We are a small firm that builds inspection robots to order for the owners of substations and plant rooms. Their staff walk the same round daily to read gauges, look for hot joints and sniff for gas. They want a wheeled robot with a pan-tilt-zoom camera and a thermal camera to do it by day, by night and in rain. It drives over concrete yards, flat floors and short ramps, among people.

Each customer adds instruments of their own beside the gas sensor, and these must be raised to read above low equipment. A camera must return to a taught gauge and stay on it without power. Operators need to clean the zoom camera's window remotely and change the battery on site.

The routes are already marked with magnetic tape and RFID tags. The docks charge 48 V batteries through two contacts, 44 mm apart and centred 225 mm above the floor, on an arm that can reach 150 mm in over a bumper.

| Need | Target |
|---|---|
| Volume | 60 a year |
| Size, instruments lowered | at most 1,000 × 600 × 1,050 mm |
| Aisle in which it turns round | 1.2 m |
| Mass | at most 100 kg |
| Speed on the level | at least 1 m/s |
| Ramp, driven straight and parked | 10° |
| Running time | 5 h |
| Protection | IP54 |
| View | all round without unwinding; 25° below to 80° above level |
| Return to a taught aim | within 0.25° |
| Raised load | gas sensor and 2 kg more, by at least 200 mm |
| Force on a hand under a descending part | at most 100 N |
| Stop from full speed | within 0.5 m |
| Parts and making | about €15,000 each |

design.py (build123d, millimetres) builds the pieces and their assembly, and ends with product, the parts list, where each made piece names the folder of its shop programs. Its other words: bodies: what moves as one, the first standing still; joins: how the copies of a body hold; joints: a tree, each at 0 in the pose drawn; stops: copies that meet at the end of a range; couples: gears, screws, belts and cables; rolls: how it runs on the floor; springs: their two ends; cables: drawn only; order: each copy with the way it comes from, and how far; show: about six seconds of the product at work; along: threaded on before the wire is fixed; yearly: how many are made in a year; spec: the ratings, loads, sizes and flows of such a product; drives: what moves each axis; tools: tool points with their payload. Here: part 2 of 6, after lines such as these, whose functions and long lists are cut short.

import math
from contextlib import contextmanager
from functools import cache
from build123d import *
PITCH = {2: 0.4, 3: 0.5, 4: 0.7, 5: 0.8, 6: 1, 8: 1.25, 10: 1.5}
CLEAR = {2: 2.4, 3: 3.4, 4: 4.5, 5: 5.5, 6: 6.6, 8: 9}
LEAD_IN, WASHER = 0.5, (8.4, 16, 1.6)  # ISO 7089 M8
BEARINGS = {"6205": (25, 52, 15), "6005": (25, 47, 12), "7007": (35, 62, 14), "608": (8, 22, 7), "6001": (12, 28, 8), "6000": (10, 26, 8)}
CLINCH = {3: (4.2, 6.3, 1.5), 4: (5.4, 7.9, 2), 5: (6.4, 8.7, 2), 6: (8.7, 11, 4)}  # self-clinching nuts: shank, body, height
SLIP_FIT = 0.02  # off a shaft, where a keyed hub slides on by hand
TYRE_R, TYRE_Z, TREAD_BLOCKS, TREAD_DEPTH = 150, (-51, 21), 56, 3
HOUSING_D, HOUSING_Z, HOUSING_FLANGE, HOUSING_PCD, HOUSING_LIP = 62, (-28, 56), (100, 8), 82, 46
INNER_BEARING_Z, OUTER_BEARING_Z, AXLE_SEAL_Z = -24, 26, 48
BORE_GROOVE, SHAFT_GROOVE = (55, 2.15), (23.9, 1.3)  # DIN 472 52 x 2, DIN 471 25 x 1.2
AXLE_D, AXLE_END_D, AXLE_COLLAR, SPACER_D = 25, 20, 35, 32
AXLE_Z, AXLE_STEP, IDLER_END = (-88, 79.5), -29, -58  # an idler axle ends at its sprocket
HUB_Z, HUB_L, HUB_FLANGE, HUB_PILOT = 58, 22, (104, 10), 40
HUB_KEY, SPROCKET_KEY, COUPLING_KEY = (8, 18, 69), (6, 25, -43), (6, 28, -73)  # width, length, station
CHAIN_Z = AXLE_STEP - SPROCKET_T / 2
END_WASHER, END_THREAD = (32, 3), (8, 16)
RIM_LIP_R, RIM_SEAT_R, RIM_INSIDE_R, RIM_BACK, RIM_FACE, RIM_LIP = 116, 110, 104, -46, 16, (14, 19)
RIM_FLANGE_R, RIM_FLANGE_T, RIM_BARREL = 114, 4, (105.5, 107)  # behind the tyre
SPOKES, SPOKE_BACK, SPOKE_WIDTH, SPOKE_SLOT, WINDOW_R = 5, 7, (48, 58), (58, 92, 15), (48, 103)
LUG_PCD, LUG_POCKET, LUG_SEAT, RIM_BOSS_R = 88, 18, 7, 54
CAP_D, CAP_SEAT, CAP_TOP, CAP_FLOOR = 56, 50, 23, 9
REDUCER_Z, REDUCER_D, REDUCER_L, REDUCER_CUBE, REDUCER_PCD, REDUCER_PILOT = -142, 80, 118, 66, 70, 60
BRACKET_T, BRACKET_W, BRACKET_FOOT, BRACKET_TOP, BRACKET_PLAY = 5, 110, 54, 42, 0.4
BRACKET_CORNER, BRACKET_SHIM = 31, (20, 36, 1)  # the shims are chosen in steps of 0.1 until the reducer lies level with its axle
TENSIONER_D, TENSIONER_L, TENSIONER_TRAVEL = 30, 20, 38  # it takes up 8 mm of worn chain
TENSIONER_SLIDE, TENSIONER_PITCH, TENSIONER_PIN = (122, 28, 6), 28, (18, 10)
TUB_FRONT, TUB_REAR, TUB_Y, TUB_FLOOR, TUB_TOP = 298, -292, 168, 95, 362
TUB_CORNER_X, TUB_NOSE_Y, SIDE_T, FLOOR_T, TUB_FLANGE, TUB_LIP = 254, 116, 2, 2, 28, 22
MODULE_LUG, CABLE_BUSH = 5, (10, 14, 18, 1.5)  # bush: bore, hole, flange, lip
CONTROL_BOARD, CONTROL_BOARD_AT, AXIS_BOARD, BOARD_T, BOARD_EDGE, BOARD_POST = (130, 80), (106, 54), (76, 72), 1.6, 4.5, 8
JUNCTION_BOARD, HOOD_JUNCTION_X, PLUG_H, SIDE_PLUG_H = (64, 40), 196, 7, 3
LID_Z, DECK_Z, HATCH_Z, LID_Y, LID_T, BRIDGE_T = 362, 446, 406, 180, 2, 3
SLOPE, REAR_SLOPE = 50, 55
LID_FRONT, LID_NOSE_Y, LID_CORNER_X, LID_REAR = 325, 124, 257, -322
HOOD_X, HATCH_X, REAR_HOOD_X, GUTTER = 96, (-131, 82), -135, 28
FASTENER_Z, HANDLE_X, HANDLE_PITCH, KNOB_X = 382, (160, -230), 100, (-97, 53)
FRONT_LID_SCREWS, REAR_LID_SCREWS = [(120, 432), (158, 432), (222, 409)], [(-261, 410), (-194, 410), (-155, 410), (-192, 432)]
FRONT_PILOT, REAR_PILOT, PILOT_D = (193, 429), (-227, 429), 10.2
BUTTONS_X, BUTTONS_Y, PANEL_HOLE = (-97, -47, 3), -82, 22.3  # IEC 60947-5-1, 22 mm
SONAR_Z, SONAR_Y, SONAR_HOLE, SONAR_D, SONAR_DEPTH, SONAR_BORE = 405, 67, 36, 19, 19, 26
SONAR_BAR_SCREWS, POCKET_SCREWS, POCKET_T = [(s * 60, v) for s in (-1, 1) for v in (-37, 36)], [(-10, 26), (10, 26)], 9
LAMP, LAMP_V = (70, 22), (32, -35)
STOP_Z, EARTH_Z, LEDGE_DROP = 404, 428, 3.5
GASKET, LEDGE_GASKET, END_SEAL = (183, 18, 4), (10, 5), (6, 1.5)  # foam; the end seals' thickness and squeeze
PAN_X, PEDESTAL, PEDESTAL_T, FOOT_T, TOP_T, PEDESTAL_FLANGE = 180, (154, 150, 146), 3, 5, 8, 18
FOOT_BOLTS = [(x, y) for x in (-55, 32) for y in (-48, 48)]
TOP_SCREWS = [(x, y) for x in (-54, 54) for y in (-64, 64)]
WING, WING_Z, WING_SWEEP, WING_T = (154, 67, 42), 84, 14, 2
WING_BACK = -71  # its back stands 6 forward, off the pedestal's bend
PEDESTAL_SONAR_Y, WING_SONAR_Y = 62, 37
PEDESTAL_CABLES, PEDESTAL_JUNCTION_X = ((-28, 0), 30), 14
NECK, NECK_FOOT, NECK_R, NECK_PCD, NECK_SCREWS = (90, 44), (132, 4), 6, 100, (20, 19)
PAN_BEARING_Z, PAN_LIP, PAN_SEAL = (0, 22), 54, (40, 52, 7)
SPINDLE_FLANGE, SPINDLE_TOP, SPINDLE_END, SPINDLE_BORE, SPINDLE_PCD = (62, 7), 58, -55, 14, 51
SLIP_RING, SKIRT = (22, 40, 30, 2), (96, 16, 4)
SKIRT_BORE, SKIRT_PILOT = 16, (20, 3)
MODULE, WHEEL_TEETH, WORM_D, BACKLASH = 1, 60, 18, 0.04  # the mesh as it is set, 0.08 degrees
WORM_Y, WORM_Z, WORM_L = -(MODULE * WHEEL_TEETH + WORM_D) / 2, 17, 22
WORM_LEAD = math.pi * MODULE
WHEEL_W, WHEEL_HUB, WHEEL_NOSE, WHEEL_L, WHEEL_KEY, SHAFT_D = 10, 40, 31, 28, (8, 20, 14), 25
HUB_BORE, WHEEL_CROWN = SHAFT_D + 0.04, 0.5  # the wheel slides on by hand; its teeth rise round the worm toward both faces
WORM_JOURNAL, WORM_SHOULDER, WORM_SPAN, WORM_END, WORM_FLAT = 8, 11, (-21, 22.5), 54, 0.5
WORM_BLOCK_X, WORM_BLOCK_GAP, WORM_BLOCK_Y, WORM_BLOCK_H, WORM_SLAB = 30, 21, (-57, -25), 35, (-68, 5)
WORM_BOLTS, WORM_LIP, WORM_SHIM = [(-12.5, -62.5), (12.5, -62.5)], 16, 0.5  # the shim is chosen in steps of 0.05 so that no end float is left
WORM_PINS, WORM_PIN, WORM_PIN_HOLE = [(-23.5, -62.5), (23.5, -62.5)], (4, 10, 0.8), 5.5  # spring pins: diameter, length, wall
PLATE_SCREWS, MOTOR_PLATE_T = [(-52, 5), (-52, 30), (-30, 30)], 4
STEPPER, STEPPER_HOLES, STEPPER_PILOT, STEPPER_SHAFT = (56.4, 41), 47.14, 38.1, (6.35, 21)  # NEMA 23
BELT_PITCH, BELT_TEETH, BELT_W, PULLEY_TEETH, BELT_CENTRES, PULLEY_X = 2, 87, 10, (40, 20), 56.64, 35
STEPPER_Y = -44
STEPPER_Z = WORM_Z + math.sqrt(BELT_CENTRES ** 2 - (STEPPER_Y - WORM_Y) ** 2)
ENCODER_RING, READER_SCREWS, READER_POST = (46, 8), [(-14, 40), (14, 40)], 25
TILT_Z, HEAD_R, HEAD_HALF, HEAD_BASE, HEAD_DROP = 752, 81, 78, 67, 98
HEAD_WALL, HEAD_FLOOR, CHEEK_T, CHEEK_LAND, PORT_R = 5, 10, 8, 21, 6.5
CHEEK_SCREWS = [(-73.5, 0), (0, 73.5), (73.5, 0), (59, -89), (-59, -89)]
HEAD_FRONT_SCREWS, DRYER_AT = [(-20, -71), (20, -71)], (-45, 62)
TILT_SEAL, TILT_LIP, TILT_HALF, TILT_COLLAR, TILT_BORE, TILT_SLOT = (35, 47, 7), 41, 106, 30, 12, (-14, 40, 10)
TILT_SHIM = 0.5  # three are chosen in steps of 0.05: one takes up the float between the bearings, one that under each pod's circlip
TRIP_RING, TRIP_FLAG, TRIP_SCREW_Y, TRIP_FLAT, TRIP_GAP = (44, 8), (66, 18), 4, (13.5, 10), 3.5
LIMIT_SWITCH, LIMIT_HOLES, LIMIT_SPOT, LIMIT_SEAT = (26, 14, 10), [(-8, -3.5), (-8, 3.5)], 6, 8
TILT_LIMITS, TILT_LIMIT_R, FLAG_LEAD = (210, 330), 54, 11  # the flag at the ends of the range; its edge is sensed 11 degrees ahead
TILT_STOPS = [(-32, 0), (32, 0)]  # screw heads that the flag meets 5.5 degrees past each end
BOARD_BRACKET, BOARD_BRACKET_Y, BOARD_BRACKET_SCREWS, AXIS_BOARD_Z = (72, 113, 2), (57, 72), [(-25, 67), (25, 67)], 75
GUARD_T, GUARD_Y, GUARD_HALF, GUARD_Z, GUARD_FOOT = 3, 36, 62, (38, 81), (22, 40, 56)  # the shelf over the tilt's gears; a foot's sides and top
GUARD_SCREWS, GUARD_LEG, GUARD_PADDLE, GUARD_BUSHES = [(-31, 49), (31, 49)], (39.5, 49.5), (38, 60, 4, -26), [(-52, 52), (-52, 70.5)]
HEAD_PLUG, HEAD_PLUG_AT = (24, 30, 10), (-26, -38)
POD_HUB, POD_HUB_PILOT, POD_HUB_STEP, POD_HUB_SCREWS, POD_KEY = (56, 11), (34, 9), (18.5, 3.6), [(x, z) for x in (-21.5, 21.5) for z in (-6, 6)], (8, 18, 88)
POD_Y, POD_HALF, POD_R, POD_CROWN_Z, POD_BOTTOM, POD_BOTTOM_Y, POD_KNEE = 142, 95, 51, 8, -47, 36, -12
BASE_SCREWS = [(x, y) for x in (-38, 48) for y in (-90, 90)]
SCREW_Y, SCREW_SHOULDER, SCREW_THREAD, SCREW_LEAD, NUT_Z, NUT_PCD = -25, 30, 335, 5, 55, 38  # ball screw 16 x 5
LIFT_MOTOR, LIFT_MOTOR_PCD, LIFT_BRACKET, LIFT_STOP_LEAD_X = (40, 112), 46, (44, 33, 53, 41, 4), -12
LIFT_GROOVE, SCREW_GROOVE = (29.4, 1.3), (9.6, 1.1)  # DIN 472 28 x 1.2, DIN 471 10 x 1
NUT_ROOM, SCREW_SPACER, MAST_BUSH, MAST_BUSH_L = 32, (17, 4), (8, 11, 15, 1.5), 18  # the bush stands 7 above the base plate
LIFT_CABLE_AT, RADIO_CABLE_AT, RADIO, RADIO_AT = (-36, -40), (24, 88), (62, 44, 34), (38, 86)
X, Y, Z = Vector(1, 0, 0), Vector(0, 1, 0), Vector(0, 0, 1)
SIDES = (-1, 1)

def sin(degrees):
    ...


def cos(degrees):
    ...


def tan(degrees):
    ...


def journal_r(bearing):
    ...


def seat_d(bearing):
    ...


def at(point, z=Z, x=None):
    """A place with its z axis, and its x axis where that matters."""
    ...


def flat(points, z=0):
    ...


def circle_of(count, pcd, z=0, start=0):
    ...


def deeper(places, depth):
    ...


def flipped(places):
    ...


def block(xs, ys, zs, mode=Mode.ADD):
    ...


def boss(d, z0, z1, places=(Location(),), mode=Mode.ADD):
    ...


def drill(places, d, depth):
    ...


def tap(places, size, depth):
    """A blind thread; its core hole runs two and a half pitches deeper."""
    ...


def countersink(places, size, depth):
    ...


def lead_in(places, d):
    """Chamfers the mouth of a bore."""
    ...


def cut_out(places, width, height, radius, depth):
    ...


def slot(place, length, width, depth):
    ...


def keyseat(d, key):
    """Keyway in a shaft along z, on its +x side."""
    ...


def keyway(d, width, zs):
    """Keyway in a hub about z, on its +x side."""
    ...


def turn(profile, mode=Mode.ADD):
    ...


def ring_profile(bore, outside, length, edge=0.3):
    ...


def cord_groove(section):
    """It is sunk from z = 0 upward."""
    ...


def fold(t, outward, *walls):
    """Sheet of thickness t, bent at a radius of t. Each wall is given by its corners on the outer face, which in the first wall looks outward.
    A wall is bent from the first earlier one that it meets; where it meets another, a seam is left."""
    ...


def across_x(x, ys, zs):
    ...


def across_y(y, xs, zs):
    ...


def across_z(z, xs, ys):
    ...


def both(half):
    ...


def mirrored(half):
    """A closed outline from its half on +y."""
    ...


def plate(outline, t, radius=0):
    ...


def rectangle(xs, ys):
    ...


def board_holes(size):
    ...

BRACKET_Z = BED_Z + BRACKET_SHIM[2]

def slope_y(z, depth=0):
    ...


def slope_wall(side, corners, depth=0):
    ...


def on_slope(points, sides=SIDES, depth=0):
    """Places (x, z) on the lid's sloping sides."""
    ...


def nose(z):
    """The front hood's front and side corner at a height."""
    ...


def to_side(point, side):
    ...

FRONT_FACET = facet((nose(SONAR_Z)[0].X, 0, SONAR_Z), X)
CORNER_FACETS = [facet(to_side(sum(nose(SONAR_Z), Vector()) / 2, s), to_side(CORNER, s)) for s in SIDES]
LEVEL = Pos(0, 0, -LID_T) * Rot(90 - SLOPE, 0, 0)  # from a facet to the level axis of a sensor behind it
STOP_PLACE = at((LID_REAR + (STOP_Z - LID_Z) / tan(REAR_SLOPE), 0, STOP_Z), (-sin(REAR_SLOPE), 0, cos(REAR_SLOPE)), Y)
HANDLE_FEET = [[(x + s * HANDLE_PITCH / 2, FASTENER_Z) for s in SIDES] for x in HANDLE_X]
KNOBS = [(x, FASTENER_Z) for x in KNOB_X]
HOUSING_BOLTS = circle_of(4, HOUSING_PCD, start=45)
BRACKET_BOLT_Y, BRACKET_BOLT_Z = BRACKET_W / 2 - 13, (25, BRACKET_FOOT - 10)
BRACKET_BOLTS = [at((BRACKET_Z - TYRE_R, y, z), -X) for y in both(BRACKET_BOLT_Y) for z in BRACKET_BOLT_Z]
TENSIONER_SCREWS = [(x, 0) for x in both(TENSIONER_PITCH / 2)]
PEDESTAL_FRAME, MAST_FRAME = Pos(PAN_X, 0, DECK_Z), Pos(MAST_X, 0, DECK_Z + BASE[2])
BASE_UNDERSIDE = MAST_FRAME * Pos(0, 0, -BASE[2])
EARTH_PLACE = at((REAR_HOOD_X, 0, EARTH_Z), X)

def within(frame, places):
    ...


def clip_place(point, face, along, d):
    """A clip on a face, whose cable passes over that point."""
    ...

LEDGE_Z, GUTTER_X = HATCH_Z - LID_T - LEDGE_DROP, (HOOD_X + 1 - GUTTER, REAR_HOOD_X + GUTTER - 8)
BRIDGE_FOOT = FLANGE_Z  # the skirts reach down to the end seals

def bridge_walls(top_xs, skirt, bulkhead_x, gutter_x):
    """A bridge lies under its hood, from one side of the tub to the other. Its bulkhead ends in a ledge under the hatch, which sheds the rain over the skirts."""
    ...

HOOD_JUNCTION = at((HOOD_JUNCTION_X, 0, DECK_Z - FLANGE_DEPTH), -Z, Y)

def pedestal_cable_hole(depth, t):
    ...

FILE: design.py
def lift_openings(depth, t):
    frame = BASE_UNDERSIDE * Pos(0, 0, -depth)
    cut_out([frame * Pos(0, SCREW_Y)], LIFT_BRACKET[0] + 4, 2 * LIFT_BRACKET[2] + 4, 3, t)
    drill([frame * Pos(*LIFT_CABLE_AT)], MAST_BUSH[1], t)
    drill([frame * Pos(*RADIO_CABLE_AT)], CABLE_BUSH[1], t)


@cache
def make_front_bridge():
    back = HOOD_X + 1
    with BuildPart() as bridge:
        fold(BRIDGE_T, Z, *bridge_walls((back, 226), [(234, 400), (234, BRIDGE_FOOT)], back, GUTTER_X[0]))
        drill(on_slope(HANDLE_FEET[0], depth=LID_T), CLEAR[6], BRIDGE_T)
        drill(on_slope(FRONT_LID_SCREWS, depth=LID_T), CLINCH[4][0], BRIDGE_T)
        drill(on_slope([FRONT_PILOT], depth=LID_T), 18, BRIDGE_T)
        drill(within(PEDESTAL_FRAME, flat(FOOT_BOLTS, -LID_T)), CLINCH[6][0], BRIDGE_T)
        drill(within(HOOD_JUNCTION, flat(board_holes(JUNCTION_BOARD))), CLINCH[3][0], BRIDGE_T)
        pedestal_cable_hole(LID_T, BRIDGE_T)
    return bridge.part


@cache
def make_rear_bridge():
    with BuildPart() as bridge:
        fold(BRIDGE_T, Z, *bridge_walls((REAR_HOOD_X, -258), [(TUB_REAR, 392), (TUB_REAR, BRIDGE_FOOT)], REAR_HOOD_X, GUTTER_X[1]))
        drill(on_slope(HANDLE_FEET[1], depth=LID_T), CLEAR[6], BRIDGE_T)
        drill(on_slope(REAR_LID_SCREWS, depth=LID_T) + [EARTH_PLACE], CLINCH[4][0], BRIDGE_T)
        drill(on_slope([REAR_PILOT], depth=LID_T), 18, BRIDGE_T)
        drill(within(BASE_UNDERSIDE, flat(BASE_SCREWS, -LID_T)), CLINCH[6][0], BRIDGE_T)
        lift_openings(LID_T, BRIDGE_T)
    return bridge.part


@cache
def make_front_hood():
    """Five facets, bent down from the deck."""
    (top_front, top_side), (low_front, low_side) = nose(DECK_Z), nose(LID_Z)
    top_back, low_back = Vector(HOOD_X, top_side.Y, DECK_Z), Vector(HOOD_X, LID_Y, LID_Z)
    with BuildPart() as hood:
        fold(LID_T, Z, mirrored([tuple(p) for p in (top_front, top_side, top_back)]),
             *[[to_side(p, s) for p in wall] for wall in ([top_front, top_side, low_side, low_front], [top_side, top_back, low_back, low_side]) for s in SIDES],
             mirrored([tuple(top_front), tuple(low_front)]))
        drill(within(FRONT_FACET, flat([(y, 0) for y in (-SONAR_Y, 0, SONAR_Y)])) + CORNER_FACETS, SONAR_HOLE, LID_T)
        drill(within(FRONT_FACET, flat(SONAR_BAR_SCREWS)) + [f * p for f in CORNER_FACETS for p in flat(POCKET_SCREWS)], CLEAR[3], LID_T)
        cut_out(within(FRONT_FACET, flat([(0, v) for v in LAMP_V])), LAMP[0] + 0.4, LAMP[1] + 0.4, 2, LID_T)
        drill(on_slope(HANDLE_FEET[0]) + within(PEDESTAL_FRAME, flat(FOOT_BOLTS)), CLEAR[6], LID_T)
        drill(on_slope(FRONT_LID_SCREWS), CLEAR[4], LID_T)
        drill(on_slope([FRONT_PILOT]), PILOT_D, LID_T)
        pedestal_cable_hole(0, LID_T)
    return hood.part


@cache
def make_rear_hood():
    top_x = LID_REAR + (DECK_Z - LID_Z) / tan(REAR_SLOPE)
    with BuildPart() as hood:
        fold(LID_T, Z, across_z(DECK_Z, (top_x, REAR_HOOD_X), both(slope_y(DECK_Z))),
             *[slope_wall(s, [(top_x, DECK_Z), (REAR_HOOD_X, DECK_Z), (REAR_HOOD_X, LID_Z), (LID_REAR, LID_Z)]) for s in SIDES],
             mirrored([(top_x, slope_y(DECK_Z), DECK_Z), (LID_REAR, LID_Y, LID_Z)]))
        drill(on_slope(HANDLE_FEET[1]) + within(BASE_UNDERSIDE, flat(BASE_SCREWS)), CLEAR[6], LID_T)
        drill(on_slope(REAR_LID_SCREWS), CLEAR[4], LID_T)
        drill(on_slope([REAR_PILOT]), PILOT_D, LID_T)
        drill([STOP_PLACE], PANEL_HOLE, LID_T)
        lift_openings(0, LID_T)
    return hood.part


BUTTONS = flat([(x, BUTTONS_Y) for x in BUTTONS_X], HATCH_Z)
GASKET_X, LEDGE_GASKET_X = sum(GUTTER_X) / 2, (GUTTER_X[0] + 6, GUTTER_X[1] - 6)


@cache
def make_hatch():
    with BuildPart() as hatch:
        fold(LID_T, Z, across_z(HATCH_Z, HATCH_X, both(slope_y(HATCH_Z))), *[slope_wall(s, rectangle(HATCH_X, (LID_Z, HATCH_Z))) for s in SIDES])
        drill(on_slope(KNOBS), CLEAR[6], LID_T)
        drill(BUTTONS, PANEL_HOLE, LID_T)
    return hatch.part


@cache
def make_hatch_gasket():
    """Foam strip; the knobs squeeze it by a quarter, until the hatch lands on the bridges' skirts."""
    length, width, t = GASKET
    with BuildPart() as gasket:
        plate(rectangle(both(length / 2), both(width / 2)), t, 2)
        drill(flat([(x - GASKET_X, 0) for x in KNOB_X], t), 7, t)
    return gasket.part


@cache
def make_ledge_gasket():
    """Foam strip; its ends are cut on the slope, so that the hatch squeezes it right into its corners."""
    width, height = LEDGE_GASKET
    with BuildPart() as gasket:
        plate(mirrored([(z, slope_y(LEDGE_Z + z, LEDGE_DROP + LID_T - height)) for z in (height, 0)]), width, 1)
    return gasket.part


END_SEAL_Z, END_SEAL_DEPTH = TUB_TOP + END_SEAL[0], LID_T - END_SEAL[1]


@cache
def make_nose_seal():
    """Foam on the tub's lips; the hood's slopes press its upper edge in, and the bridge's skirts its ends."""
    front, side = nose(END_SEAL_Z + END_SEAL_DEPTH / cos(SLOPE))
    end = TUB_CORNER_X - 28
    half = [(front.X, front.Y), (side.X, side.Y), (end, side.Y), (end, TUB_Y), (TUB_CORNER_X, TUB_Y), (TUB_FRONT, TUB_NOSE_Y)]
    with BuildPart() as seal:
        plate(half + [(x, -y) for x, y in half[::-1]], END_SEAL[0], 1)
    return seal.part


@cache
def make_tail_seal():
    back = LID_REAR + END_SEAL[0] / tan(REAR_SLOPE) + END_SEAL_DEPTH / sin(REAR_SLOPE)
    with BuildPart() as seal:
        plate(rectangle((back, TUB_REAR), both(slope_y(END_SEAL_Z, END_SEAL_DEPTH))), END_SEAL[0], 2)
    return seal.part


def sonar_pockets(across):
    """Level sockets behind a facet, each for one ultrasonic sensor."""
    sockets = [Pos(u, 0) * LEVEL for u in across]
    boss(SONAR_BORE + 7, -SONAR_DEPTH - 8, 20, sockets)
    boss(SONAR_BORE, -SONAR_DEPTH, 40, sockets, Mode.SUBTRACT)
    drill(sockets, SONAR_D, 60)
    block(both(120), both(80), (-LID_T, 60), Mode.SUBTRACT)


@cache
def make_sonar_bar():
    with BuildPart() as bar:
        block(both(SONAR_Y + 20), both(20), (-LID_T - 4, -LID_T))
        for u in both(SONAR_BAR_SCREWS[-1][0]):
            block((u - 6, u + 6), (SONAR_BAR_SCREWS[0][1] - 5, SONAR_BAR_SCREWS[1][1] + 5), (-LID_T - POCKET_T, -LID_T))
        sonar_pockets((-SONAR_Y, 0, SONAR_Y))
        for v in LAMP_V:
            block(both(LAMP[0] / 2 + 8), (v - LAMP[1] / 2 - 0.5, v + LAMP[1] / 2 + 0.5), (-LID_T - 4.5, 0), Mode.SUBTRACT)
        drill(flat(SONAR_BAR_SCREWS), 2.3, LID_T + POCKET_T)
    return bar.part


@cache
def make_sonar_pocket():
    with BuildPart() as pocket:
        block(both(20), both(22), (-LID_T - 4, -LID_T))
        block(both(15), (18, POCKET_SCREWS[0][1] + 5), (-LID_T - POCKET_T, -LID_T))
        sonar_pockets([0])
        drill(flat(POCKET_SCREWS), 2.3, LID_T + POCKET_T)
    return pocket.part


# ======== Axles and wheels ========
WHEEL_BEARING = BEARINGS["6205"]
CLIP_Z = OUTER_BEARING_Z + WHEEL_BEARING[2]
HOUSING_BORE = WHEEL_BEARING[1] + SLIP_FIT  # H7: the outer rings stand still under their load, and slide in
AXLE_END_R, HUB_SEAT_R = (AXLE_END_D - SLIP_FIT) / 2, (AXLE_D - SLIP_FIT) / 2
CAP_GRIP_R, TYRE_STRETCH = (CAP_SEAT + 0.09) / 2, 3.5
HOUSING_PROFILE = [(HOUSING_LIP / 2, HOUSING_Z[0]), (HOUSING_D / 2, HOUSING_Z[0], 1), (HOUSING_D / 2, 0), (HOUSING_FLANGE[0] / 2, 0, LEAD_IN), (HOUSING_FLANGE[0] / 2, HOUSING_FLANGE[1], LEAD_IN),
                   (HOUSING_D / 2, HOUSING_FLANGE[1]), (HOUSING_D / 2, HOUSING_Z[1], LEAD_IN), (HOUSING_BORE / 2, HOUSING_Z[1], 0.8), (HOUSING_BORE / 2, INNER_BEARING_Z), (HOUSING_LIP / 2, INNER_BEARING_Z)]
AXLE_PROFILE = [(0, AXLE_Z[0]), (AXLE_END_R, AXLE_Z[0], 0.8), (AXLE_END_R, AXLE_STEP), (journal_r(WHEEL_BEARING), AXLE_STEP, 0.8), (journal_r(WHEEL_BEARING), CLIP_Z), (SPACER_D / 2, CLIP_Z), (SPACER_D / 2, CLIP_Z + 1),
                (AXLE_COLLAR / 2, CLIP_Z + 1), (AXLE_COLLAR / 2, HUB_Z, 1), (HUB_SEAT_R, HUB_Z), (HUB_SEAT_R, AXLE_Z[1], 0.8), (0, AXLE_Z[1])]
SPACER_PROFILE = ring_profile(AXLE_D + 0.2, SPACER_D, OUTER_BEARING_Z - INNER_BEARING_Z - WHEEL_BEARING[2])
IDLER_PROFILE = [(0, IDLER_END), (AXLE_END_R, IDLER_END, 0.8), *AXLE_PROFILE[2:]]
HUB_PROFILE = [(AXLE_D / 2, 0, LEAD_IN), (HUB_FLANGE[0] / 2, 0, LEAD_IN), (HUB_FLANGE[0] / 2, HUB_FLANGE[1], LEAD_IN), (HUB_PILOT / 2 - 0.04, HUB_FLANGE[1]), (HUB_PILOT / 2 - 0.04, HUB_L, 1), (AXLE_D / 2, HUB_L, LEAD_IN)]
TENSIONER_PROFILE = ring_profile(TENSIONER_PIN[1] + 0.2, TENSIONER_D, TENSIONER_L, LEAD_IN)
PIN_FOOT, PIN_SHOULDER, PIN_CLIP, PIN_THREAD = -SIDE_T - TENSIONER_SLIDE[2], CHAIN_Z + TENSIONER_L / 2 + 0.2, CHAIN_Z - TENSIONER_L / 2 - 0.2, (6, 8)
PIN_PROFILE = [(0, PIN_CLIP - 3), (TENSIONER_PIN[1] / 2, PIN_CLIP - 3, LEAD_IN), (TENSIONER_PIN[1] / 2, PIN_SHOULDER), (TENSIONER_PIN[0] / 2, PIN_SHOULDER, LEAD_IN),
               (TENSIONER_PIN[0] / 2, PIN_FOOT, 0.3), (0, PIN_FOOT)]
CAP_PROFILE = [(0, CAP_TOP - 2.5), (CAP_SEAT / 2 - 3, CAP_TOP - 2.5), (CAP_SEAT / 2 - 3, CAP_FLOOR + 1), (CAP_GRIP_R, CAP_FLOOR + 1, LEAD_IN), (CAP_GRIP_R, RIM_FACE),
               (CAP_D / 2, RIM_FACE), (CAP_D / 2, RIM_FACE + 3), (CAP_D / 2 - 5, CAP_TOP - 1), (CAP_D / 2 - 9, CAP_TOP - 1), (CAP_D / 2 - 10, CAP_TOP), (0, CAP_TOP)]
RIM_PROFILE = [(HUB_PILOT / 2, 0, LEAD_IN), (RIM_BOSS_R, 0), (RIM_BOSS_R + 6, SPOKE_BACK), (RIM_BARREL[0] - 4, SPOKE_BACK), (RIM_BARREL[0], SPOKE_BACK - 4), (RIM_BARREL[1], RIM_BACK), (RIM_FLANGE_R, RIM_BACK, 2),
               (RIM_FLANGE_R, RIM_BACK + RIM_FLANGE_T), (RIM_SEAT_R, RIM_BACK + RIM_FLANGE_T), (RIM_SEAT_R, RIM_LIP[0]), (RIM_LIP_R, RIM_LIP[0]), (RIM_LIP_R, RIM_LIP[1], 1.5), (RIM_SEAT_R + 1, RIM_LIP[1]), (RIM_INSIDE_R + 2, RIM_FACE - 3), (RIM_INSIDE_R - 8, RIM_FACE - 3), (RIM_BOSS_R + 2, RIM_FACE),
               (CAP_SEAT / 2, RIM_FACE, LEAD_IN), (CAP_SEAT / 2, CAP_FLOOR), (HUB_PILOT / 2, CAP_FLOOR)]
LUGS = circle_of(SPOKES, LUG_PCD)
REDUCER_BOLTS = circle_of(4, REDUCER_PCD, start=45)


@cache
def make_bearing_housing():
    with BuildPart() as housing:
        turn(HOUSING_PROFILE)
        boss(BORE_GROOVE[0], CLIP_Z, CLIP_Z + BORE_GROOVE[1], mode=Mode.SUBTRACT)
        drill(deeper(HOUSING_BOLTS, -HOUSING_FLANGE[1]), CLEAR[6], HOUSING_FLANGE[1])
    return housing.part


def axle_shaft(profile, *keys):
    with BuildPart() as axle:
        turn(profile)
        turn(rectangle((SHAFT_GROOVE[0] / 2, AXLE_D), (INNER_BEARING_Z - SHAFT_GROOVE[1], INNER_BEARING_Z)), Mode.SUBTRACT)
        keyseat(AXLE_D, HUB_KEY)
        for key in keys:
            keyseat(AXLE_END_D, key)
        tap([Pos(0, 0, AXLE_Z[1])], *END_THREAD)
    return axle.part


@cache
def make_axle():
    return axle_shaft(AXLE_PROFILE, SPROCKET_KEY, COUPLING_KEY)


@cache
def make_idler_axle():
    return axle_shaft(IDLER_PROFILE, SPROCKET_KEY)


@cache
def make_bearing_spacer():
    with BuildPart() as spacer:
        turn(SPACER_PROFILE)
    return spacer.part


@cache
def make_hub():
    with BuildPart() as hub:
        turn(HUB_PROFILE)
        keyway(AXLE_D, HUB_KEY[0], (0, HUB_L))
        drill(deeper(LUGS, -HUB_FLANGE[1]), 8, HUB_FLANGE[1])
    return hub.part


@cache
def make_end_washer():
    with BuildPart() as washer:
        boss(END_WASHER[0], 0, END_WASHER[1])
        drill([Pos(0, 0, END_WASHER[1])], CLEAR[8], END_WASHER[1])
    return washer.part


@cache
def make_tensioner():
    with BuildPart() as roller:
        turn(TENSIONER_PROFILE)
    return roller.part


@cache
def make_tensioner_pin():
    with BuildPart() as pin:
        turn(PIN_PROFILE)
        turn(rectangle((SCREW_GROOVE[0] / 2, TENSIONER_PIN[0]), (PIN_CLIP - SCREW_GROOVE[1], PIN_CLIP)), Mode.SUBTRACT)
        tap([Pos(0, 0, PIN_FOOT)], *PIN_THREAD)
    return pin.part


@cache
def make_tensioner_slide():
    """It is set and clamped from outside, and covers its slot in every setting."""
    length, width, t = TENSIONER_SLIDE
    with BuildPart() as slide:
        plate(rectangle(both(length / 2), both(width / 2)), t, 4)
        countersink([Pos(0, 0, t)], 6, t)
        drill(flat(TENSIONER_SCREWS, t), 6, t)
    return slide.part


@cache
def make_drive_bracket():
    """It is lined up on the axle in the play of its four foot bolts, and in height by its shims; the jaw coupling takes up what is left."""
    floor, half = BRACKET_Z - TYRE_R, BRACKET_W / 2
    with BuildPart() as bracket:
        fold(BRACKET_T, -Z, mirrored([(floor, half, 0), (BRACKET_TOP - BRACKET_CORNER, half, 0), (BRACKET_TOP, half - BRACKET_CORNER, 0)]), across_x(floor, both(half), (0, BRACKET_FOOT)))
        drill([Pos(0, 0, BRACKET_T)], REDUCER_PILOT + BRACKET_PLAY, BRACKET_T)
        for s in SIDES:
            slot(Pos(0, 0, BRACKET_T) * Rot(0, 0, 45 * s), REDUCER_PCD + CLEAR[6], CLEAR[6], BRACKET_T)
        drill(BRACKET_BOLTS, CLEAR[8], BRACKET_T)
    return bracket.part


@cache
def make_bracket_shim():
    width, length, t = BRACKET_SHIM
    with BuildPart() as shim:
        plate(rectangle(both(width / 2), both(length / 2)), t, 2)
        drill(flat([(0, y) for y in both((BRACKET_BOLT_Z[1] - BRACKET_BOLT_Z[0]) / 2)], t), CLEAR[8], t)
    return shim.part


def spoke_windows():
    """The five openings between the twin spokes and the slot in each, drafted toward the back."""
    root, tip = [Vector(r, -w / 2).rotate(Axis.Z, 180 / SPOKES) for r, w in zip((WINDOW_R[0] - 6, WINDOW_R[1] - 4), SPOKE_WIDTH)]
    with BuildSketch(Plane.XY.offset(RIM_LIP[1] + 3)) as opening:
        with BuildLine():
            Polyline((tip.X, -tip.Y), (root.X, -root.Y), (root.X, root.Y), (tip.X, tip.Y))
            ThreePointArc((tip.X, tip.Y), (tip.length, 0), (tip.X, -tip.Y))
        make_face()
        fillet(opening.vertices(), 4)
    with BuildSketch(Plane.XY.offset(RIM_LIP[1] + 3)) as split:
        with Locations((sum(SPOKE_SLOT[:2]) / 2, 0)):
            RectangleRounded(SPOKE_SLOT[1] - SPOKE_SLOT[0], SPOKE_SLOT[2], 3)
    cuts = [Solid.extrude_taper(s.sketch.face(), (0, 0, -RIM_LIP[1] - 7), -1.5).rotate(Axis.Z, a) for s, a in ((opening, 180 / SPOKES), (split, 0))]
    return [cut.rotate(Axis.Z, 360 * k / SPOKES) for cut in cuts for k in range(SPOKES)]


@cache
def make_rim():
    windows = spoke_windows()
    with BuildPart() as rim:
        turn(RIM_PROFILE)
        add(windows, mode=Mode.SUBTRACT)
        drill(deeper(LUGS, -RIM_FACE), CLEAR[8], RIM_FACE)
        drill(deeper(LUGS, -RIM_FACE), LUG_POCKET, RIM_FACE - LUG_SEAT)
    return rim.part


@cache
def make_centre_cap():
    with BuildPart() as cap:
        turn(CAP_PROFILE)
    return cap.part

@cache
def make_tyre():
    """Puncture-proof tyre with four rows of staggered blocks. Its bore is drawn free: it is levered over the rim's inner flange, and bonded to the seat with 3% of stretch."""
    back, front = TYRE_Z
    middle, shoulder, bead, pitch = (back + front) / 2, TYRE_R - 4, RIM_SEAT_R - TYRE_STRETCH, 360 / TREAD_BLOCKS
    with BuildPart() as sector:
        with BuildSketch(Plane.XZ):
            with BuildLine():
                Polyline((RIM_LIP_R + 0.5, front - 3), (RIM_LIP_R + 0.5, RIM_LIP[0]), (bead, RIM_LIP[0]), (bead, RIM_BACK + RIM_FLANGE_T),
                         (RIM_FLANGE_R + 0.5, RIM_BACK + RIM_FLANGE_T), (RIM_FLANGE_R + 0.5, RIM_BACK), (RIM_LIP_R, back + 3))
                ThreePointArc((RIM_LIP_R, back + 3), (TYRE_R - 20, back), (shoulder, back + 5))
                ThreePointArc((shoulder, back + 5), (TYRE_R, middle), (shoulder, front - 5))
                ThreePointArc((shoulder, front - 5), (TYRE_R - 20, front), (RIM_LIP_R + 0.5, front - 3))
            make_face()
            with Locations(*[(TYRE_R - TREAD_DEPTH - abs(k), middle + k * 15) for k in (-1, 0, 1)]):
                Rectangle(10, 2.6, align=(Align.MIN, Align.CENTER), mode=Mode.SUBTRACT)
        revolve(axis=Axis.Z, revolution_arc=pitch)
        for s in SIDES:
            with Locations(Rot(0, 0, pitch * (2 + s) / 4) * Pos(TYRE_R - 5.5, 0, middle + s * 26) * Rot(0, -14 * s, 0)):
                Box(10, 4.5, 21, align=(Align.MIN, Align.CENTER, Align.CENTER), mode=Mode.SUBTRACT)
            with Locations(Rot(0, 0, pitch * (2 - s) / 4) * Pos(TYRE_R - TREAD_DEPTH + 0.5, 0, middle + s * 7.5) * Rot(15, 0, 0)):
                Box(10, 3.5, 15, align=(Align.MIN, Align.CENTER, Align.CENTER), mode=Mode.SUBTRACT)
    first, *others = [sector.part.solid().rotate(Axis.Z, k * pitch) for k in range(TREAD_BLOCKS)]
    return Part(first.fuse(*others, glue=True).solids())

# ======== Pedestal and pan axis ========
WALL_TOP = PEDESTAL[2] - TOP_T
PEDESTAL_SONARS = [at((PEDESTAL[0] / 2, s * PEDESTAL_SONAR_Y, WING_Z + 2), X) for s in SIDES]
WINGS = [at((0, s * PEDESTAL[1] / 2, WING_Z), Z * s, X) for s in SIDES]
WING_SONAR = at((WING[0] / 2 - WING_SONAR_Y * tan(WING_SWEEP), WING_SONAR_Y, 0), (cos(WING_SWEEP), sin(WING_SWEEP), 0))
WING_CABLE_X = 5
NECK_BOLTS = circle_of(4, NECK_PCD, start=45)
NECK_TAPS = [at((s * NECK_SCREWS[0], k * NECK[0] / 2, NECK_SCREWS[1]), Y * k) for s in SIDES for k in SIDES] + [at((NECK[0] / 2, 0, NECK_SCREWS[1]), X)]
PAN_UNIT = at((0, 0, 0), -Z, Y)  # the worm drive hangs under the top plate
PEDESTAL_JUNCTION = Pos(PEDESTAL_JUNCTION_X, 0, FOOT_T) * Rot(0, 0, 90)
PAN_BOARD = at((0, BOARD_BRACKET_Y[0], AXIS_BOARD_Z), -Y, -Z)  # in the pan unit
PAN_BEARING = BEARINGS["7007"]
PAN_SHOULDER = PAN_BEARING_Z[1] + PAN_BEARING[2]
PAN_NUT_Z = -TOP_T - WHEEL_L - ENCODER_RING[1]
PAN_THREAD = (SHAFT_D, 1.5, SPINDLE_END, PAN_NUT_Z - 0.5)  # KM5 lock nut: diameter, pitch, from, to
PAN_RELIEF = (22.6, 3)
SPINDLE_PROFILE = [(SPINDLE_BORE / 2, SPINDLE_END), (SHAFT_D / 2, SPINDLE_END, 1.2), (SHAFT_D / 2, 1), (journal_r(PAN_BEARING), 1, 0.8), (journal_r(PAN_BEARING), PAN_SHOULDER), (PAN_SEAL[0] / 2, PAN_SHOULDER, LEAD_IN),
                   (PAN_SEAL[0] / 2, SPINDLE_TOP - SPINDLE_FLANGE[1]), (SPINDLE_FLANGE[0] / 2, SPINDLE_TOP - SPINDLE_FLANGE[1], LEAD_IN), (SPINDLE_FLANGE[0] / 2, SPINDLE_TOP, LEAD_IN),
                   (SLIP_RING[2] / 2 + 0.1, SPINDLE_TOP), (SLIP_RING[2] / 2 + 0.1, SPINDLE_TOP - SLIP_RING[3]), (SLIP_RING[0] / 2 + 0.25, SPINDLE_TOP - SLIP_RING[3]),
                   (SLIP_RING[0] / 2 + 0.25, SPINDLE_TOP - SLIP_RING[1] - 4), (SPINDLE_BORE / 2, SPINDLE_TOP - SLIP_RING[1] - 4)]
SPINDLE_KEY = (WHEEL_KEY[0], WHEEL_KEY[1], -TOP_T - WHEEL_KEY[2])
SPINDLE_BOLTS = circle_of(4, SPINDLE_PCD, start=45)
SKIRT_RECESS, SKIRT_SPIGOT = SPINDLE_FLANGE[0] / 2 + 0.05, SKIRT_PILOT[0] / 2 - 0.05  # they centre the head on the spindle
SKIRT_PROFILE = [(SKIRT_BORE / 2, 0), (SKIRT_RECESS, 0), (SKIRT_RECESS, -SKIRT_PILOT[1], LEAD_IN), (SKIRT[0] / 2 - 4, -SKIRT_PILOT[1]), (SKIRT[0] / 2 - 4, SKIRT[2] - SKIRT[1]),
                 (SKIRT[0] / 2, SKIRT[2] - SKIRT[1], LEAD_IN), (SKIRT[0] / 2, SKIRT[2], 3), (SKIRT_SPIGOT, SKIRT[2]), (SKIRT_SPIGOT, SKIRT[2] + SKIRT_PILOT[1], LEAD_IN),
                 (SKIRT_BORE / 2, SKIRT[2] + SKIRT_PILOT[1])]
NECK_SPACER_PROFILE = ring_profile(PAN_LIP, PAN_BEARING[1] - 0.2, PAN_BEARING_Z[1] - PAN_BEARING[2])
SPINDLE_SPACER_PROFILE = ring_profile(SHAFT_D + 0.2, 42, TOP_T)


@cache
def make_pedestal_foot():
    front, side = [p - PEDESTAL_FRAME.position for p in nose(DECK_Z)]
    with BuildPart() as foot:
        plate(mirrored([(PEDESTAL[0] / 2 + 3, front.Y - 5), (side.X, side.Y - 1), (HOOD_X - PAN_X, side.Y - 1)]), FOOT_T, 3)
        drill(flat(FOOT_BOLTS, FOOT_T), CLEAR[6], FOOT_T)
        drill(flat([PEDESTAL_CABLES[0]], FOOT_T), PEDESTAL_CABLES[1], FOOT_T)
        drill(within(PEDESTAL_JUNCTION, flat(board_holes(JUNCTION_BOARD))), 3, FOOT_T)
    return foot.part


@cache
def make_pedestal_shell():
    back, front, half = -PEDESTAL[0] / 2, PEDESTAL[0] / 2 - PEDESTAL_T, PEDESTAL[1] / 2
    with BuildPart() as shell:
        fold(PEDESTAL_T, -X, across_x(back, both(half), (FOOT_T, WALL_TOP)), *[across_y(s * half, (back, front), (FOOT_T, WALL_TOP)) for s in SIDES],
             *[across_z(WALL_TOP, (back + 10, front), (s * half, s * (half - PEDESTAL_FLANGE))) for s in SIDES])
        drill(flat(TOP_SCREWS, WALL_TOP), CLINCH[5][0], PEDESTAL_T)
        drill([at((WING_CABLE_X, s * half, WING_Z), Y * s) for s in SIDES], CABLE_BUSH[1], PEDESTAL_T)
    return shell.part


@cache
def make_pedestal_front():
    with BuildPart() as front:
        block((PEDESTAL[0] / 2 - PEDESTAL_T, PEDESTAL[0] / 2), both(PEDESTAL[1] / 2), (FOOT_T, WALL_TOP))
        drill(PEDESTAL_SONARS, SONAR_D, PEDESTAL_T)
    return front.part


@cache
def make_pedestal_top():
    with BuildPart() as top:
        plate(rectangle(both(PEDESTAL[0] / 2), both(PEDESTAL[1] / 2)), TOP_T, 2)
        drill([Pos(0, 0, TOP_T)], PAN_LIP, TOP_T)
        countersink(flat(TOP_SCREWS, TOP_T), 5, TOP_T)
        countersink(flipped(NECK_BOLTS), 6, TOP_T)
        drill(within(PAN_UNIT, flipped(flat(WORM_BOLTS, -TOP_T))), 5, TOP_T)
        drill(within(PAN_UNIT, flipped(flat(READER_SCREWS, -TOP_T))), 3, TOP_T)
        drill(within(PAN_UNIT, flat(WORM_PINS)), WORM_PIN[0], WORM_PIN_HOLE)
        tap(within(PAN_UNIT, flat(BOARD_BRACKET_SCREWS)), 3, 5.5)
    return top.part


@cache
def make_board_bracket():
    """It hangs the pan's board under the top plate, so that motor, encoder and slip ring are plugged in on the bench."""
    (width, length, t), (inner, outer) = BOARD_BRACKET, BOARD_BRACKET_Y
    with BuildPart() as bracket:
        fold(t, -Z, across_z(0, both(width / 2), (inner, outer)), across_y(inner, both(width / 2), (0, length)))
        drill(flat(BOARD_BRACKET_SCREWS, t), CLEAR[3], t)
        drill(within(PAN_BOARD, flat(board_holes(AXIS_BOARD))), CLINCH[3][0], t)
        cut_out([PAN_BOARD], AXIS_BOARD[0] - 24, AXIS_BOARD[1] - 28, 8, t)
    return bracket.part


def wing_corner(y):
    """On the swept front, so far out from the pedestal."""
    return WING[0] / 2 - y * tan(WING_SWEEP), y


WING_OUTLINE = [(WING_BACK, 0), wing_corner(0), wing_corner(WING[1]), (WING_BACK, WING[1])]


@cache
def make_wing():
    """A folded tray, open toward the pedestal; its plate closes it."""
    base, rim = -WING[2] / 2, WING[2] / 2 - WING_T
    edges = [(wing_corner(0.5), WING_OUTLINE[2]), WING_OUTLINE[2:], (WING_OUTLINE[3], WING_OUTLINE[0])]
    with BuildPart() as wing:
        fold(WING_T, -Z, [(*p, base) for p in WING_OUTLINE], *[[(*a, base), (*b, base), (*b, rim), (*a, rim)] for a, b in edges])
        drill([WING_SONAR], SONAR_D, WING_T)
    return wing.part


@cache
def make_wing_plate():
    with BuildPart() as lid:
        plate(WING_OUTLINE, WING_T, 1)
    return lid.part


@cache
def make_neck():
    width, height = NECK
    with BuildPart() as neck:
        plate(rectangle(both(width / 2), both(width / 2)), height, NECK_R)
        boss(NECK_FOOT[0], 0, NECK_FOOT[1])
        boss(seat_d(PAN_BEARING), 0, PAN_SHOULDER, mode=Mode.SUBTRACT)
        boss(PAN_SEAL[1], 0, height, mode=Mode.SUBTRACT)
        lead_in(flipped([Location()]), seat_d(PAN_BEARING))
        lead_in([Pos(0, 0, height)], PAN_SEAL[1])
        tap(flipped(NECK_BOLTS), 6, 14)
        tap(NECK_TAPS, 4, 8)  # here their screws only close these holes
    return neck.part


@cache
def make_neck_spacer():
    with BuildPart() as spacer:
        turn(NECK_SPACER_PROFILE)
    return spacer.part


@cache
def make_spindle_spacer():
    with BuildPart() as spacer:
        turn(SPINDLE_SPACER_PROFILE)
    return spacer.part


@cache
def make_spindle():
    with BuildPart() as spindle:
        turn(SPINDLE_PROFILE)
        turn(rectangle((PAN_RELIEF[0] / 2, SHAFT_D), (PAN_THREAD[3], PAN_THREAD[3] + PAN_RELIEF[1])), Mode.SUBTRACT)
        keyseat(SHAFT_D, SPINDLE_KEY)
        drill(deeper(SPINDLE_BOLTS, -SPINDLE_TOP), 5, SPINDLE_FLANGE[1])
    return spindle.part


@cache
def make_rain_skirt():
    with BuildPart() as skirt:
        turn(SKIRT_PROFILE)
        drill(deeper(SPINDLE_BOLTS, -SKIRT[2]), CLEAR[5], SKIRT[2])
    return skirt.part


# ======== Worm drive ========
WHEEL_TIP = MODULE * (WHEEL_TEETH / 2 + 1)
WHEEL_PROFILE = [(HUB_BORE / 2, 0, LEAD_IN), (WHEEL_NOSE / 2, 0), (WHEEL_NOSE / 2, 1), (WHEEL_HUB / 2, 1, LEAD_IN), (WHEEL_HUB / 2, WHEEL_L, LEAD_IN), (HUB_BORE / 2, WHEEL_L, LEAD_IN)]
WHEEL_TAP = at((WHEEL_HUB / 2, 0, 8), X)  # its set screw takes the play out of the key
WORM_BEARING = BEARINGS["608"]
WORM_TIP, WORM_ROOT = WORM_D / 2 + MODULE, WORM_D / 2 - 1.25 * MODULE
WORM_SEAT = journal_r(WORM_BEARING)
WORM_PROFILE = [(0, WORM_SPAN[0] - WORM_BEARING[2]), (WORM_SEAT, WORM_SPAN[0] - WORM_BEARING[2], LEAD_IN), (WORM_SEAT, WORM_SPAN[0]), (WORM_SHOULDER / 2, WORM_SPAN[0]), (WORM_SHOULDER / 2, -WORM_L / 2),
                (WORM_TIP, -WORM_L / 2, 1), (WORM_TIP, WORM_L / 2, 1), (WORM_SHOULDER / 2, WORM_L / 2), (WORM_SHOULDER / 2, WORM_SPAN[1]), (WORM_SEAT, WORM_SPAN[1]), (WORM_SEAT, WORM_END, LEAD_IN), (0, WORM_END)]
WORM_GAP_ROOT = WORM_LEAD / 2 - 2 * 1.25 * MODULE * tan(20)  # width of the thread's groove at its root
WORM_AXIS = at((0, WORM_Y, WORM_Z), X, Y)
WORM_FLAT_Z = (PULLEY_X, PULLEY_X + 8)
PLATE_TAPS = [at((WORM_BLOCK_X, y, z), X) for y, z in PLATE_SCREWS]
STEPPER_PLACE = at((WORM_BLOCK_X, STEPPER_Y, STEPPER_Z), X, Y)
STEPPER_BOLTS = flat([(x, y) for x in both(STEPPER_HOLES / 2) for y in both(STEPPER_HOLES / 2)])


def wheel_flank(z, side, radius):
    """The point of a tooth's flank at a radius, z from the wheel's middle: where the worm's thread touches it as the two roll together."""
    near, far, pitch_r = 0.55 * WORM_D / 2, WORM_TIP + 1.5 * MODULE, MODULE * WHEEL_TEETH / 2
    for _ in range(30):
        u = (near + far) / 2
        r = math.hypot(u, z)
        thread = side * (WORM_LEAD / 4 - BACKLASH / 2 + (r - WORM_D / 2) * tan(20)) + MODULE / 2 * math.atan2(z, u)
        touch = Vector(-WORM_Y - u, (WORM_D / 2 - u) / (side * tan(20) * u / r - MODULE / 2 * z / r ** 2))
        near, far = (u, far) if touch.length > radius else (near, u)
    return touch.rotate(Axis.Z, math.degrees((thread - touch.Y) / pitch_r)) + Z * (WORM_Z + z)


def wheel_slice(z):
    root, tip = -WORM_Y - math.sqrt((WORM_TIP + 0.25 * MODULE) ** 2 - z ** 2), WHEEL_TIP + WHEEL_CROWN * (2 * z / WHEEL_W) ** 2
    tooth = [[wheel_flank(z, s, r) for r in (root, (root + tip) / 2, tip)[::-s]] for s in SIDES]
    flanks = [[p.rotate(Axis.Z, 360 * k / WHEEL_TEETH) for p in flank] for k in range(WHEEL_TEETH) for flank in tooth]
    return Wire([edge for flank, after in zip(flanks, flanks[1:] + flanks[:1]) for edge in (Edge.make_three_point_arc(*flank), Edge.make_line(flank[2], after[0]))])


@cache
def make_worm_wheel():
    """Throated: its teeth wrap the worm and bear along lines, with 170 MPa at 12 N m. The mesh is packed with gear grease."""
    rim = Solid.make_loft([wheel_slice(k * WHEEL_W / 4) for k in range(-2, 3)])
    with BuildPart() as wheel:
        turn(WHEEL_PROFILE)
        keyway(SHAFT_D, WHEEL_KEY[0], (0, WHEEL_L))
        drill([WHEEL_TAP], 4, WHEEL_HUB / 2)
        add(rim.cut(Solid.make_cylinder(WHEEL_HUB / 2 - 1, WHEEL_L)))
    return wheel.part


@cache
def make_worm():
    """Single start, right hand; its lead angle of 3 degrees holds the head without a brake."""
    mouth = WORM_GAP_ROOT / 2 + (WORM_TIP + 0.3 - WORM_ROOT) * tan(20)
    with BuildSketch(Plane.XZ) as groove:
        Polygon((WORM_ROOT, -WORM_GAP_ROOT / 2), (WORM_TIP + 0.3, -mouth), (WORM_TIP + 0.3, mouth), (WORM_ROOT, WORM_GAP_ROOT / 2), align=None)
    one_turn = Solid.sweep(groove.sketch.face(), Wire([Edge.make_helix(WORM_LEAD, WORM_LEAD, WORM_D / 2)]), is_frenet=True)
    with BuildPart() as worm:
        turn(WORM_PROFILE)
        for k in range(-4, 4):
            add(one_turn.moved(Pos(0, 0, k * WORM_LEAD)), mode=Mode.SUBTRACT)
        block((WORM_JOURNAL / 2 - WORM_FLAT, WORM_JOURNAL), both(WORM_JOURNAL), WORM_FLAT_Z, Mode.SUBTRACT)
    return worm.part


@cache
def make_worm_bracket():
    with BuildPart() as bracket:
        block(both(WORM_BLOCK_X), (WORM_SLAB[0], WORM_BLOCK_Y[1]), (0, WORM_SLAB[1]))
        for s in SIDES:
            block((s * WORM_BLOCK_GAP, s * WORM_BLOCK_X), WORM_BLOCK_Y, (0, WORM_BLOCK_H))
        boss(seat_d(WORM_BEARING), WORM_SPAN[0] - WORM_BEARING[2], WORM_BLOCK_X, [WORM_AXIS], Mode.SUBTRACT)
        boss(WORM_LIP, -WORM_BLOCK_X, 0, [WORM_AXIS], Mode.SUBTRACT)
        lead_in(deeper([WORM_AXIS], -WORM_BLOCK_X), seat_d(WORM_BEARING))
        drill(PLATE_TAPS[1:], 4, WORM_BLOCK_X - WORM_BLOCK_GAP)
        drill(PLATE_TAPS[:1], 4, 7)
        drill(PLATE_TAPS[:1], 4 - PITCH[4], 9)
        drill(flat(WORM_BOLTS, WORM_SLAB[1]), 6.2, WORM_SLAB[1])  # it is slid into mesh on the bench, after running in, before the motor goes on
        drill(flat(WORM_PINS, WORM_SLAB[1]), WORM_PIN[0], WORM_SLAB[1])  # then these are drilled through it into its seat, which is left bare, and pinned
    return bracket.part


@cache
def make_stepper_plate():
    """It carries the motor and holds the worm's bearing in. Drawn flat: x, y are y, z of the drive."""
    half = STEPPER[0] / 2 + 1
    with BuildPart() as carrier:
        plate([(WORM_BLOCK_Y[0], 1), (WORM_BLOCK_Y[1], 1), (WORM_BLOCK_Y[1], WORM_BLOCK_H), (STEPPER_Y + half, STEPPER_Z - half), (STEPPER_Y + half, STEPPER_Z + half),
               (STEPPER_Y - half, STEPPER_Z + half), (STEPPER_Y - half, STEPPER_Z - half), (WORM_BLOCK_Y[0], WORM_BLOCK_H)], MOTOR_PLATE_T, 2)
        drill([Pos(WORM_Y, WORM_Z, MOTOR_PLATE_T)], WORM_LIP, MOTOR_PLATE_T)
        drill([Pos(STEPPER_Y, STEPPER_Z, MOTOR_PLATE_T)], STEPPER_PILOT + 1.4, MOTOR_PLATE_T)  # the motor shifts on its screws to tighten the belt
        drill(within(Pos(STEPPER_Y, STEPPER_Z, MOTOR_PLATE_T), STEPPER_BOLTS), 4, MOTOR_PLATE_T)
        countersink(flat(PLATE_SCREWS, MOTOR_PLATE_T), 4, MOTOR_PLATE_T)
    return carrier.part


# ======== Head and tilt axis ========
BODY_HALF, LAND_Y = HEAD_HALF - CHEEK_T, HEAD_HALF - CHEEK_LAND
TILT_BEARING = BEARINGS["6005"]
HEAD_FRONT_TAPS = [at((HEAD_BASE, y, z), X) for y, z in HEAD_FRONT_SCREWS]
HEAD_BOTTOM = at((0, 0, -HEAD_DROP), -Z, X)
COLLAR_Y = (TILT_SHIM - LAND_Y, LAND_Y - WHEEL_L - ENCODER_RING[1])
TILT_SEAT = journal_r(TILT_BEARING)
TILT_END_R, HUB_NOSE_Y = (SHAFT_D - SLIP_FIT) / 2, LAND_Y + TILT_BEARING[2]  # only the drive's bearing is tight: the other cheek and the pods slide on by hand
POD_CLIP_Y = POD_Y - POD_R + POD_HUB_PILOT[1] + TILT_SHIM
TILT_PROFILE = [(TILT_BORE / 2, -TILT_HALF, LEAD_IN), (TILT_END_R, -TILT_HALF, 1), (TILT_END_R, COLLAR_Y[0]), (TILT_COLLAR / 2, COLLAR_Y[0], 0.3), (TILT_COLLAR / 2, COLLAR_Y[1], 0.3),
                (TILT_SEAT, COLLAR_Y[1]), (TILT_SEAT, HUB_NOSE_Y - 1), (TILT_END_R, HUB_NOSE_Y), (TILT_END_R, TILT_HALF, 1), (TILT_BORE / 2, TILT_HALF, LEAD_IN)]
TILT_KEYS = [(WHEEL_KEY[0], WHEEL_KEY[1], LAND_Y - WHEEL_KEY[2])] + [(POD_KEY[0], POD_KEY[1], s * POD_KEY[2]) for s in SIDES]
GUARD_LEG_Z = LAND_Y - COLLAR_Y[0] - TRIP_RING[1] - TRIP_GAP - LIMIT_SWITCH[2]
LIMIT_PLACES = [Rot(0, 0, a + s * FLAG_LEAD) * Pos(TILT_LIMIT_R, 0, GUARD_LEG_Z) for a, s in zip(TILT_LIMITS, SIDES)]
TILT_BOARD = at((0, GUARD_Y, AXIS_BOARD_Z), Y, Z)
GUARD_BUSH_PLACES = [at((x, GUARD_Y, z), Y) for x, z in GUARD_BUSHES]
GUARD_CLIP = clip_place((GUARD_BUSHES[0][0] - 1, -1, GUARD_LEG_Z - GUARD_T), -Z, -Y, 4)
HEAD_PLUG_PLACE = Pos(*HEAD_PLUG_AT, HEAD_FLOOR - HEAD_DROP)
CHEEK_SEAL = Pos(0, 0, CHEEK_T - CHEEK_LAND) * Rot(0, 180, 0)
POD_HUB_NOSE = HUB_NOSE_Y - POD_Y + POD_R
POD_HUB_PROFILE = [(SHAFT_D / 2, POD_HUB_NOSE, LEAD_IN), (WHEEL_NOSE / 2, POD_HUB_NOSE), (WHEEL_NOSE / 2, POD_HUB_NOSE + 1), (TILT_SEAL[0] / 2, POD_HUB_NOSE + 1, 0.8), (TILT_SEAL[0] / 2, -POD_HUB[1]),
                   (POD_HUB[0] / 2, -POD_HUB[1], LEAD_IN), (POD_HUB[0] / 2, 0, LEAD_IN), (POD_HUB_PILOT[0] / 2 - 0.04, 0), (POD_HUB_PILOT[0] / 2 - 0.04, POD_HUB_PILOT[1], LEAD_IN), (SHAFT_D / 2, POD_HUB_PILOT[1])]
POD_HUB_BOLTS = [(z, x) for x, z in POD_HUB_SCREWS]
POD_HUB_TAP = at((POD_HUB[0] / 2, 0, 3.8 - POD_HUB[1]), X)
TRIP_CLOCK = Rot(0, 0, -TILT_LIMITS[0])  # from the flag to the shaft's flat
TRIP_TAP = TRIP_CLOCK * at((TRIP_RING[0] / 2, 0, TRIP_SCREW_Y), X)


def head_outline(wall=0, floor=0):
    """Round top on a square base."""
    with BuildSketch() as outline:
        Circle(HEAD_R - wall)
        with Locations((0, floor - HEAD_DROP)):
            Rectangle(2 * (HEAD_BASE - wall), HEAD_DROP - floor, align=(Align.CENTER, Align.MIN))
        fillet(outline.vertices().group_by(Axis.Y)[1], 20 + wall)
        fillet(outline.vertices().group_by(Axis.Y)[0], 3)
    return outline.sketch


def head_section():
    outside, inside = head_outline(), head_outline(HEAD_WALL, HEAD_FLOOR)
    with BuildSketch() as section:
        add(outside)
        add(inside, mode=Mode.SUBTRACT)
        with Locations(*CHEEK_SCREWS):
            Circle(PORT_R)
    return section.sketch


@cache
def make_head_body():
    section = head_section()
    with BuildPart() as body:
        extrude(Plane.XZ * section, amount=BODY_HALF, both=True)
        tap([at((x, s * BODY_HALF, z), Y * s) for x, z in CHEEK_SCREWS for s in SIDES], 4, 10)
        drill([HEAD_BOTTOM], SKIRT_PILOT[0], HEAD_FLOOR)
        drill(within(HEAD_BOTTOM, SPINDLE_BOLTS), CLEAR[5], HEAD_FLOOR)
        drill([at((*DRYER_AT, -HEAD_DROP), -Z)], 10, HEAD_FLOOR)
        drill(HEAD_FRONT_TAPS, 4, HEAD_WALL)  # here their screws only close these holes
    return body.part


@cache
def make_cheek():
    """Side of the head. z = 0 is the raised land inside it, which carries the bearing, and the worm drive with the gear guard or the stops."""
    outline, groove, inner = head_outline(), CHEEK_SEAL * cord_groove(head_section()), CHEEK_T - CHEEK_LAND
    with BuildPart() as cheek:
        extrude(Plane.XY.offset(-CHEEK_LAND) * outline, amount=CHEEK_T, dir=Z)
        with BuildSketch() as land:
            Circle(30)
            Rectangle(2 * WORM_BLOCK_X - 2, -WORM_SLAB[0], align=(Align.CENTER, Align.MAX))
            with Locations((0, 34)):
                Rectangle(40, 26)
            with Locations((0, GUARD_FOOT[2])):
                Rectangle(2 * GUARD_FOOT[1], 15, align=(Align.CENTER, Align.MAX))
            fillet([v for v in land.vertices() if abs(v.Y) > 1], 5.5)
            SlotCenterToCenter(2 * TILT_STOPS[1][0], 16)
        extrude(Face(land.face().outer_wire().offset_2d(5.5).offset_2d(-5.5)), amount=-inner, dir=-Z)
        add(groove, mode=Mode.SUBTRACT)
        drill([Location()], seat_d(TILT_BEARING), TILT_BEARING[2])
        drill([Location()], TILT_LIP, CHEEK_LAND)
        drill(flipped([Pos(0, 0, -CHEEK_LAND)]), *TILT_SEAL[1:])
        lead_in([Location()], seat_d(TILT_BEARING))
        lead_in(flipped([Pos(0, 0, -CHEEK_LAND)]), TILT_SEAL[1])
        countersink(flipped(flat(CHEEK_SCREWS, -CHEEK_LAND)), 4, CHEEK_T)
        tap(flat(WORM_BOLTS), 5, 10)
        tap(flat(TILT_STOPS), 5, 14)
        tap(flat(READER_SCREWS), 3, 8)
        tap(flat(GUARD_SCREWS), 4, 9)
        drill(flat(WORM_PINS), WORM_PIN[0], WORM_PIN_HOLE)
        cut_out([Pos(0, WORM_Y - 3)], 44, 20, 6, -inner - 1)
    return cheek.part


@cache
def make_tilt_shaft():
    with BuildPart() as shaft:
        turn(TILT_PROFILE)
        for s in SIDES:
            turn(rectangle((SHAFT_GROOVE[0] / 2, SHAFT_D), (s * POD_CLIP_Y, s * (POD_CLIP_Y + SHAFT_GROOVE[1]))), Mode.SUBTRACT)
        for key in TILT_KEYS:
            keyseat(SHAFT_D, key)
        block((TRIP_FLAT[0], TILT_COLLAR), both(TILT_COLLAR), (COLLAR_Y[0], COLLAR_Y[0] + TRIP_FLAT[1]), Mode.SUBTRACT)
        slot(at((TILT_COLLAR / 2, 0, TILT_SLOT[0]), X, Z), TILT_SLOT[1], TILT_SLOT[2], TILT_COLLAR / 2)  # the pods' cables enter here
    return shaft.part


@cache
def make_trip_ring():
    """Its flag passes the two limit switches, and beyond them meets the stops; it sits on a flat."""
    with BuildPart() as ring:
        with BuildSketch() as outline:
            Circle(TRIP_RING[0] / 2)
            Rectangle(*TRIP_FLAG, align=(Align.MIN, Align.CENTER))
            fillet([v for v in outline.vertices() if abs(v.Y) > 1], 5.5)
        extrude(amount=TRIP_RING[1])
        with BuildSketch(Plane(TRIP_CLOCK)):
            Circle(TILT_COLLAR / 2 + 0.2)
            with Locations((TRIP_FLAT[0] + 0.2, 0)):
                Rectangle(TILT_COLLAR, TILT_COLLAR, align=(Align.MIN, Align.CENTER), mode=Mode.SUBTRACT)
        extrude(amount=TRIP_RING[1], mode=Mode.SUBTRACT)
        drill([TRIP_TAP], 4, TRIP_RING[0] / 2)
    return ring.part
